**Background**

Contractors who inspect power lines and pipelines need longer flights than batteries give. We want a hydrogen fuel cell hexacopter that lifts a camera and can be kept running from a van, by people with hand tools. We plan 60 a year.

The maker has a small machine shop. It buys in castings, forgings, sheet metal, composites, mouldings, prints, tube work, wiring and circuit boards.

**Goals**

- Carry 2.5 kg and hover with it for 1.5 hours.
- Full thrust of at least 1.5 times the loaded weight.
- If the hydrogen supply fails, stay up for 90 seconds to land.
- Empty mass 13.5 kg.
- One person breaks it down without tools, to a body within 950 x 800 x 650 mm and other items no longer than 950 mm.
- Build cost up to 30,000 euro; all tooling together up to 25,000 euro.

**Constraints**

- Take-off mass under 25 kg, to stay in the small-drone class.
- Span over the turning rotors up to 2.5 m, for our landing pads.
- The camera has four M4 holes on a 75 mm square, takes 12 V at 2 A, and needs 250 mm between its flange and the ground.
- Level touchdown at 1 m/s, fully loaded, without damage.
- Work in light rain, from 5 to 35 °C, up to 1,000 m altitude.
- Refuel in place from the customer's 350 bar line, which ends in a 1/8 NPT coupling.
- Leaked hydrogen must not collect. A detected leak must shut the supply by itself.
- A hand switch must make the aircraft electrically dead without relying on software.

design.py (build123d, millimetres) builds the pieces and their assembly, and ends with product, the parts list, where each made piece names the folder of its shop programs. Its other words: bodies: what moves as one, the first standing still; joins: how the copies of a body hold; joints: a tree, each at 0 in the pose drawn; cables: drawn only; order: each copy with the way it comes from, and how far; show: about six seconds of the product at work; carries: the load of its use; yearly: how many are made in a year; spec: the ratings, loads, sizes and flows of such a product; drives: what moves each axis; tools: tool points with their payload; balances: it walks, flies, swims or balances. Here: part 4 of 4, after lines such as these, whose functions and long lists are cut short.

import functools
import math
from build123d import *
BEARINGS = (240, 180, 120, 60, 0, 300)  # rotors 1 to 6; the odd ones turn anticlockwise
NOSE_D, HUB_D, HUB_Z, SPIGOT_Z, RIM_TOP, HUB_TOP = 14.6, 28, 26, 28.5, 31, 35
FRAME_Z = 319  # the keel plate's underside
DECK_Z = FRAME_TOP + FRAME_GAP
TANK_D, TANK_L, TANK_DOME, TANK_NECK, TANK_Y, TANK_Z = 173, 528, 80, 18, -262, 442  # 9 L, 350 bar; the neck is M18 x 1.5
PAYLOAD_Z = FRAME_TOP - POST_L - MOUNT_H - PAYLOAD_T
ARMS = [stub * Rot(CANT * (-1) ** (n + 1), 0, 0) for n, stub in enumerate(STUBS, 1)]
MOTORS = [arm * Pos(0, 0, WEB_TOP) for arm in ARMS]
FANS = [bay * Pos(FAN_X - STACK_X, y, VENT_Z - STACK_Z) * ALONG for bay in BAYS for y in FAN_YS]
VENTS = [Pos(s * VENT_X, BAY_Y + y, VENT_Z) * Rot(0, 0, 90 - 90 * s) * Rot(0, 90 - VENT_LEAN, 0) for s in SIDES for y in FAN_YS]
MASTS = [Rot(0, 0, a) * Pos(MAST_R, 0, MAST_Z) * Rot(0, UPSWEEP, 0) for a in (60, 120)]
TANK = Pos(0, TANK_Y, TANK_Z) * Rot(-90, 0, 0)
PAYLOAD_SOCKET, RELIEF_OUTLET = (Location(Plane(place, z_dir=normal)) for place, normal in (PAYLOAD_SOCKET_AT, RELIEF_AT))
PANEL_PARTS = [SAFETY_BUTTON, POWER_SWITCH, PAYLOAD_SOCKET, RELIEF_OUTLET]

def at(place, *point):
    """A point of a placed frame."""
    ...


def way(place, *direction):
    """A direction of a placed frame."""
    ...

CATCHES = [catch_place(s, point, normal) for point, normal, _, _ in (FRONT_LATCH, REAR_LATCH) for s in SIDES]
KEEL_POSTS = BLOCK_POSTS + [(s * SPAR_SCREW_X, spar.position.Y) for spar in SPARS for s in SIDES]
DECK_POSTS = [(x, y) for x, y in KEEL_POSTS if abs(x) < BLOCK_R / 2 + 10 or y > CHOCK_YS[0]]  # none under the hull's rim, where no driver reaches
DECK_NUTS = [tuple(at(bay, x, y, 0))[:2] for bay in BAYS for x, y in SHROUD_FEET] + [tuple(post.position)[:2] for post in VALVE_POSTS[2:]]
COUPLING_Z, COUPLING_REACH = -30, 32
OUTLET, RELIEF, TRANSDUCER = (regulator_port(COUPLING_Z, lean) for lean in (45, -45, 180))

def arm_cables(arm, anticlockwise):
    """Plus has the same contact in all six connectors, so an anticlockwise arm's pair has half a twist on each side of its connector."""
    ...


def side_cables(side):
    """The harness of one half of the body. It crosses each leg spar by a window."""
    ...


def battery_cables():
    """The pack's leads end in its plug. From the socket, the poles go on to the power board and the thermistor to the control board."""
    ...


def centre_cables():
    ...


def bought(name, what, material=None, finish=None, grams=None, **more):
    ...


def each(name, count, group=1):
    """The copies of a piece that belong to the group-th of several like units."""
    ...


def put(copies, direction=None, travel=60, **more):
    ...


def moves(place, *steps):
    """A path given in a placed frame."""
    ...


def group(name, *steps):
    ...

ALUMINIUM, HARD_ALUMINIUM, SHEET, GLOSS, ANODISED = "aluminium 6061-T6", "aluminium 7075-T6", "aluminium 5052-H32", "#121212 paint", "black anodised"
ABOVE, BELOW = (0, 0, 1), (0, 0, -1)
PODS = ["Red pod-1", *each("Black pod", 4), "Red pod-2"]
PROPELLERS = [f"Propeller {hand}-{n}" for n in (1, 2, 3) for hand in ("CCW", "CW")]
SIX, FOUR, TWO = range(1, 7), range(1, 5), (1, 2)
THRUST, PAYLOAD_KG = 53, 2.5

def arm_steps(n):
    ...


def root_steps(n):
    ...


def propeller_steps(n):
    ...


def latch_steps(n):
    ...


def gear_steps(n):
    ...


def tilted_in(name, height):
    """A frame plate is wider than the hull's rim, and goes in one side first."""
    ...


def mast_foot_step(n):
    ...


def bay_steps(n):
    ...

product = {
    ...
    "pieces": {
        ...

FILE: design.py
        **bought("Arm seal", "ORING 26.5x1.5"), **bought("Collar lock", "ORING 37.5x1.8"), **bought("Standoff", "STANDOFF M3x8"), **bought("Deck nut", "CLINCH M3"), **bought("Fan nut", "CLINCH M4"),
        **bought("Latch rivet", "blind rivet 3 x 7, dome, aluminium, grip 2.5 to 4", "aluminium", ANODISED, 0.4, set=True),
        **bought("Catch rivet", "blind rivet 3 x 6, dome, aluminium, grip 1.5 to 3.5", "aluminium", ANODISED, 0.3, set=True),
        **bought("Floor screw", "TAPPING 2.2x9.5", finish="blackened steel"), **bought("Propeller screw", "ISO4762 M3x20", finish="blackened steel"),
        **bought("Motor screw", "ISO4762 M4x12"), **bought("Shaft screw", "ISO7380 M5x10"), **bought("Leg bolt", "ISO4762 M4x45"), **bought("Keel screw", "ISO7380 M3x6"),
        **bought("Deck screw", "ISO7380 M3x6"), **bought("Shroud screw", "ISO7380 M3x6"), **bought("Stack screw", "ISO7380 M4x8"), **bought("Fan screw", "ISO4762 M4x45"),
        **bought("Valve screw", "ISO7380 M3x6"), **bought("Plinth screw", "TAPPING 2.9x9.5"), **bought("Board screw", "ISO7380 M3x6"),
        **bought("Mount post", "STANDOFF M4x25"), **bought("Payload screw", "ISO7380 M4x6"), **bought("Receptacle screw", "ISO7380 M3x6", finish="blackened steel"),
        **bought("Hatch insert", "INSERT M3x4"), **bought("Hatch screw", "ISO7380 M3x6", finish="blackened steel"), **bought("Socket screw", "ISO7380 M3x6"),
    },
    "bodies": {
        "airframe": ["Hull-1"],
        **{f"rotor {n}": [*[f"{name}-{n}" for name in ("Bell", "Magnet ring", "Motor shaft", "Shaft spacer", "Shaft washer", "Shaft screw", "Rain cap", "Clamp plate")],
                          PROPELLERS[n - 1], *each("Propeller screw", 4, n), *each("Bearing inner ring", 2, n)] for n in SIX},
        **{f"fan {n}": [f"Fan rotor-{n}"] for n in FOUR},
    },
    # Screws in metal are set with threadlocker, and yokes and bearings with retaining compound. Each socket and arm tube is clocked in a jig while its adhesive cures.
    # Root tubes, blocks and sockets are anodised and primed for bonding. At full thrust the ends of their seats bear 5 MPa, and pins keep an arm from rolling or sliding.
    # The sockets sit on the root tubes alone; soft sealant fills the wide gap round them in the hull's stubs, and the gaps round the leg sockets' bosses.
    # It also beds each pod's skin on its motor bracket, between the bosses; the motor's well drains by the gaps round them.
    "joins": [
        *[[copy, "Hull-1", "glue"] for copy in ("Gasket-1", *each("Air filter", 3), *each("Radio antenna", 2), "Hatch frame-1", "Valve plinth-1", *each("Vent panel", 4), *each("Arm socket", 6))],
        *[[copy, "Canopy-1", "glue"] for copy in ("Breather membrane-1", "Sensor pad-1")], ["Cylinder shoe-1", "Hydrogen cylinder-1", "glue"],
        *[join for n in TWO for join in ([f"Mast foot-{n}", f"Root tube-{BEARINGS.index(60 * n) + 1}", "glue"], [f"Mast-{n}", f"Mast foot-{n}", "glue"], [f"Antenna-{n}", f"Mast-{n}", "glue"],
                                         [f"Ferrule-{n}", f"Skid-{n}", "glue"], [f"Ferrule-{n}", f"Skid nose-{n}", "glue"], [f"Skid plug-{2 * n - 1}", f"Skid-{n}", "glue"],
                                         [f"Skid plug-{2 * n}", f"Skid nose-{n}", "glue"], [f"Cylinder strap-{n}", "Hydrogen cylinder-1", "tie"],
                                         [f"Hydrogen sensor-{n + 1}", f"Shroud-{n}", "glue"], [f"Battery pad-{n}", "Battery hatch-1", "glue"])],
        *[join for n in FOUR for join in ([f"Tee-{n}", f"Skid-{(n + 1) // 2}", "glue"], [f"Leg-{n}", f"Tee-{n}", "glue"], [f"Leg-{n}", f"Leg socket-{n}", "glue"],
                                          [f"Leg pin-{n}", f"Leg socket-{n}", "press"], [f"Hatch insert-{n}", "Hatch frame-1", "press"],
                                          [f"Fan seal-{n}", f"Fan frame-{n}", "glue"], [f"Cylinder strap-{(n + 1) // 2}", f"Chock-{n}", "tie"],
                                          [f"Chock-{n}", "Deck-1", "glue"], [f"Chock pad-{n}", f"Chock-{n}", "glue"], [f"Damper-{n}", "Keel plate-1", "glue"], [f"Damper-{n}", "Autopilot-1", "glue"])],
        *[join for n in SIX for join in (
            [f"Root tube-{n}", f"Arm block-{n}", "glue"], [f"Arm socket-{n}", f"Root tube-{n}", "glue"], [f"Root pin-{n}", f"Arm block-{n}", "press"],
            *[[pin, f"Arm socket-{n}", "press"] for pin in each("Socket pin", 2, n)], [f"Plug pin-{n}", f"Arm spigot-{n}", "press"],
            [f"Key pin-{n}", f"Arm spigot-{n}", "press"], [f"Arm tube-{n}", f"Arm spigot-{n}", "glue"], [PODS[n - 1], f"Arm tube-{n}", "glue"],
            [f"Motor bracket-{n}", f"Arm tube-{n}", "glue"], [f"Bracket pin-{n}", f"Motor bracket-{n}", "press"], *[[pin, f"Arm block-{n}", "press"] for pin in each("Block pin", 2, n)],
            *[[segment, PODS[n - 1], "glue"] for segment in each("Floor ring", 2, n)],
            [f"Speed controller-{n}", f"Pod floor-{n}", "glue"], [f"Stator core-{n}", f"Motor base-{n}", "glue"], [f"Magnet ring-{n}", f"Bell-{n}", "press"],
            [f"Motor shaft-{n}", f"Bell-{n}", "press"], [f"Rain cap-{n}", f"Bell-{n}", "glue"],
            [f"Bearing outer ring-{2 * n}", f"Motor base-{n}", "press"], [f"Bearing outer ring-{2 * n - 1}", f"Motor base-{n}", "glue"],
            *[[ring_, f"Motor shaft-{n}", "press"] for ring_ in each("Bearing inner ring", 2, n)])],
        *[[nut, "Deck-1", "press"] for nut in each("Deck nut", len(DECK_NUTS))], *[[post, "Keel plate-1", "press"] for post in each("Standoff", 8) + each("Mount post", 4)],
        *[[nut, f"Shroud-{n}", "press"] for n in TWO for nut in each("Fan nut", 4, n)],
        ["Battery box-1", "Hatch frame-1", "glue"], ["Fire barrier-1", "Battery box-1", "glue"], ["Hydrogen sensor-1", "Sensor pad-1", "glue"],
        ["Data radio-1", "Keel plate-1", "glue"], ["Video radio-1", "Keel plate-1", "glue"],
    ],
    "joints": [
        *[{"name": f"rotor {n}", "type": "hinge", "on": "airframe", "moves": f"rotor {n}", "at": list(p.position), "axis": list(way(p, 0, 0, 1))} for n, p in zip(SIX, MOTORS)],
        *[{"name": f"fan {n}", "type": "hinge", "on": "airframe", "moves": f"fan {n}", "at": list(p.position), "axis": list(way(p, 0, 0, 1))} for n, p in zip(FOUR, FANS)],
    ],
    "drives": [  # 130 KV gives 0.073 N m an ampere; a loaded hover takes 0.97 N m at 3220 rpm, and full thrust 1.68 N m at 4250 rpm, 23 A and 38 V
        *[{"joint": f"rotor {n}", "by": [f"Stator core-{n}", f"Magnet ring-{n}"], "rated": 1.0, "peak": 1.7, "speed": 4250 * 6} for n in SIX],
        *[{"joint": f"fan {n}", "by": [f"Fan frame-{n}", f"Fan rotor-{n}"], "rated": 0.008, "peak": 0.012, "speed": 17500 * 6} for n in FOUR],
    ],
    "tools": [{"on": "Payload plate-1", "at": [0, 0, PAYLOAD_Z], "payload_kg": PAYLOAD_KG}],
    "balances": True,
    "cables": [*[c for n, arm in enumerate(ARMS, 1) for c in arm_cables(arm, n % 2 == 1)], *side_cables(1), *side_cables(-1), *battery_cables(), *centre_cables()],
    "order": [
        put("Hull-1"), put("Gasket-1", ABOVE),
        put(each("Radio antenna", 2), ABOVE, 190),
        group("hatch frame", put("Hatch frame-1"), put(each("Hatch insert", 4), BELOW)), put("@hatch frame", path=[[0, 0, 60], [0, 90, 0], [0, 0, 130]]),
        put("Valve plinth-1", ABOVE, 150), group("inlet valve", put("Inlet valve-1"), put("Line sensor-1", (-1, 0, 0))), put("@inlet valve", ABOVE, 150), put(each("Plinth screw", 2), ABOVE, 150),
        *[put(f"Vent panel-{n}", way(p, 0, 0, 1)) for n, p in zip(FOUR, VENTS)],
        *[step for n, name, p in zip(TWO, ("Safety button-1", "Power switch-1"), PANEL_PARTS)
          for step in (put(name, way(p, 0, 0, 1)), put(f"Panel nut-{n}", path=[*moves(p, (0, 0, -26)), [0, -60, 0], [0, 0, 150]]))],
        put("Relief outlet-1", way(RELIEF_OUTLET, 0, 0, 1)), put("Panel nut-4", path=[*moves(RELIEF_OUTLET, (0, 0, -22)), [0, 40, 40], [0, 0, 110]]),
        group("keel", put("Keel plate-1"), put(each("Standoff", 8), BELOW), put(each("Mount post", 4), ABOVE), put([*each("Arm block", 6), *each("Leg spar", 2)], ABOVE),
              put(each("Block pin", 12), BELOW), put(each("Keel screw", len(KEEL_POSTS)), BELOW)),
        tilted_in("@keel", FRAME_Z),
        put("Payload socket-1", way(PAYLOAD_SOCKET, 0, 0, 1)), put("Panel nut-3", way(PAYLOAD_SOCKET, 0, 0, -1), 170),
        put(each("Rubber mount", 4), BELOW), put("Payload plate-1", BELOW), put(each("Payload screw", 4), BELOW),
        *[step for n in SIX for step in root_steps(n)],
        mast_foot_step(1), mast_foot_step(2),
        put(["Power board-1", "Control board-1"], ABOVE, 180), put(each("Board screw", 8), ABOVE, 180), put(each("Damper", 4), ABOVE, 180), put("Autopilot-1", ABOVE, 180),
        put(["Data radio-1", "Video radio-1"], ABOVE, 180),
        group("deck", put("Deck-1"), put(each("Deck nut", len(DECK_NUTS)), BELOW)), tilted_in("@deck", DECK_Z),
        put(each("Deck screw", len(DECK_POSTS)), ABOVE, 140),
        *gear_steps(1), *gear_steps(2), put(each("Leg bolt", 8), ABOVE, 160),
        put(each("Purge valve", 2), ABOVE, 150), put(each("Valve screw", 4), ABOVE, 150), put(each("Chock", 4), ABOVE, 140), put(each("Chock pad", 4), ABOVE, 140),
        group("battery box", put("Battery box-1"), put("Fire barrier-1", BELOW), put("Battery socket-1", ABOVE), put(each("Socket screw", 2), BELOW)),
        put("@battery box", BELOW, 70),
        *bay_steps(1), *bay_steps(2), put(each("Air filter", 3), BELOW, 8),
        *[step for n in SIX for step in arm_steps(n)],
        group("cylinder", put("Hydrogen cylinder-1"), put("Regulator-1", (0, -1, 0)), put("Cylinder shoe-1", BELOW)),
        put("@cylinder", path=[[0, 0, 2], [0, 1, 3], [0, 7, 0], [0, 0, 220]]), put(each("Cylinder strap", 2), in_place="threaded"),
        *[put(f"{name}-{n}", way(p, 0, 0, 1)) for n, p in zip(TWO, MASTS) for name in ("Mast", "Antenna")],
        group("canopy", put("Canopy-1"), put(["Breather membrane-1", "Sensor pad-1"], BELOW, 130), put("Hydrogen sensor-1", BELOW, 130),
              *[step for n, p in zip(FOUR, CATCHES) for step in (put(f"Catch plate-{n}", way(p, 0, 0, 1)), put(each("Catch rivet", 2, n), way(p, 0, 0, 1), 20))]),
        put("@canopy", ABOVE, 200),
        *[step for n in FOUR for step in latch_steps(n)],
        put("Battery-1", BELOW), group("hatch", put("Battery hatch-1"), put(each("Battery pad", 2), ABOVE)), put("@hatch", BELOW), put(each("Hatch screw", 4), BELOW),
        *[step for n in SIX for step in propeller_steps(n)],
    ],
    "show": [
        {"move": {f"fan {n}": 720 for n in FOUR}, "seconds": 0.8},
        {"move": {**{f"rotor {n}": 360 * (-1) ** (n + 1) for n in SIX}, **{f"fan {n}": 2160 for n in FOUR}}, "seconds": 1.4, "steady": True},
        {"move": {**{f"rotor {n}": 2880 * (-1) ** (n + 1) for n in SIX}, **{f"fan {n}": 6480 for n in FOUR}}, "seconds": 3.8, "steady": True},
    ],
    "carries": [{"on": ["Payload plate-1"], "newtons": 25}],
    "spec": {
        "grams": 13500,
        "volts": 41, "watts": 2420, "run_hours": 1.5,  # hovering with the payload
        "flows": [{"of": "hydrogen", "bar": 350, "in": list(at(TANK, 0, 0, TANK_NECK + 2)), "out": list(at(TANK * OUTLET, 0, 0, COUPLING_REACH - 2)), "bore": 3}],
        "loads": [{"on": propeller, "newtons": THRUST, "way": list(way(p, 0, 0, 1)), "at": list(at(p, 0, 0, HUB_TOP))} for propeller, p in zip(PROPELLERS, MOTORS)],
    },
}
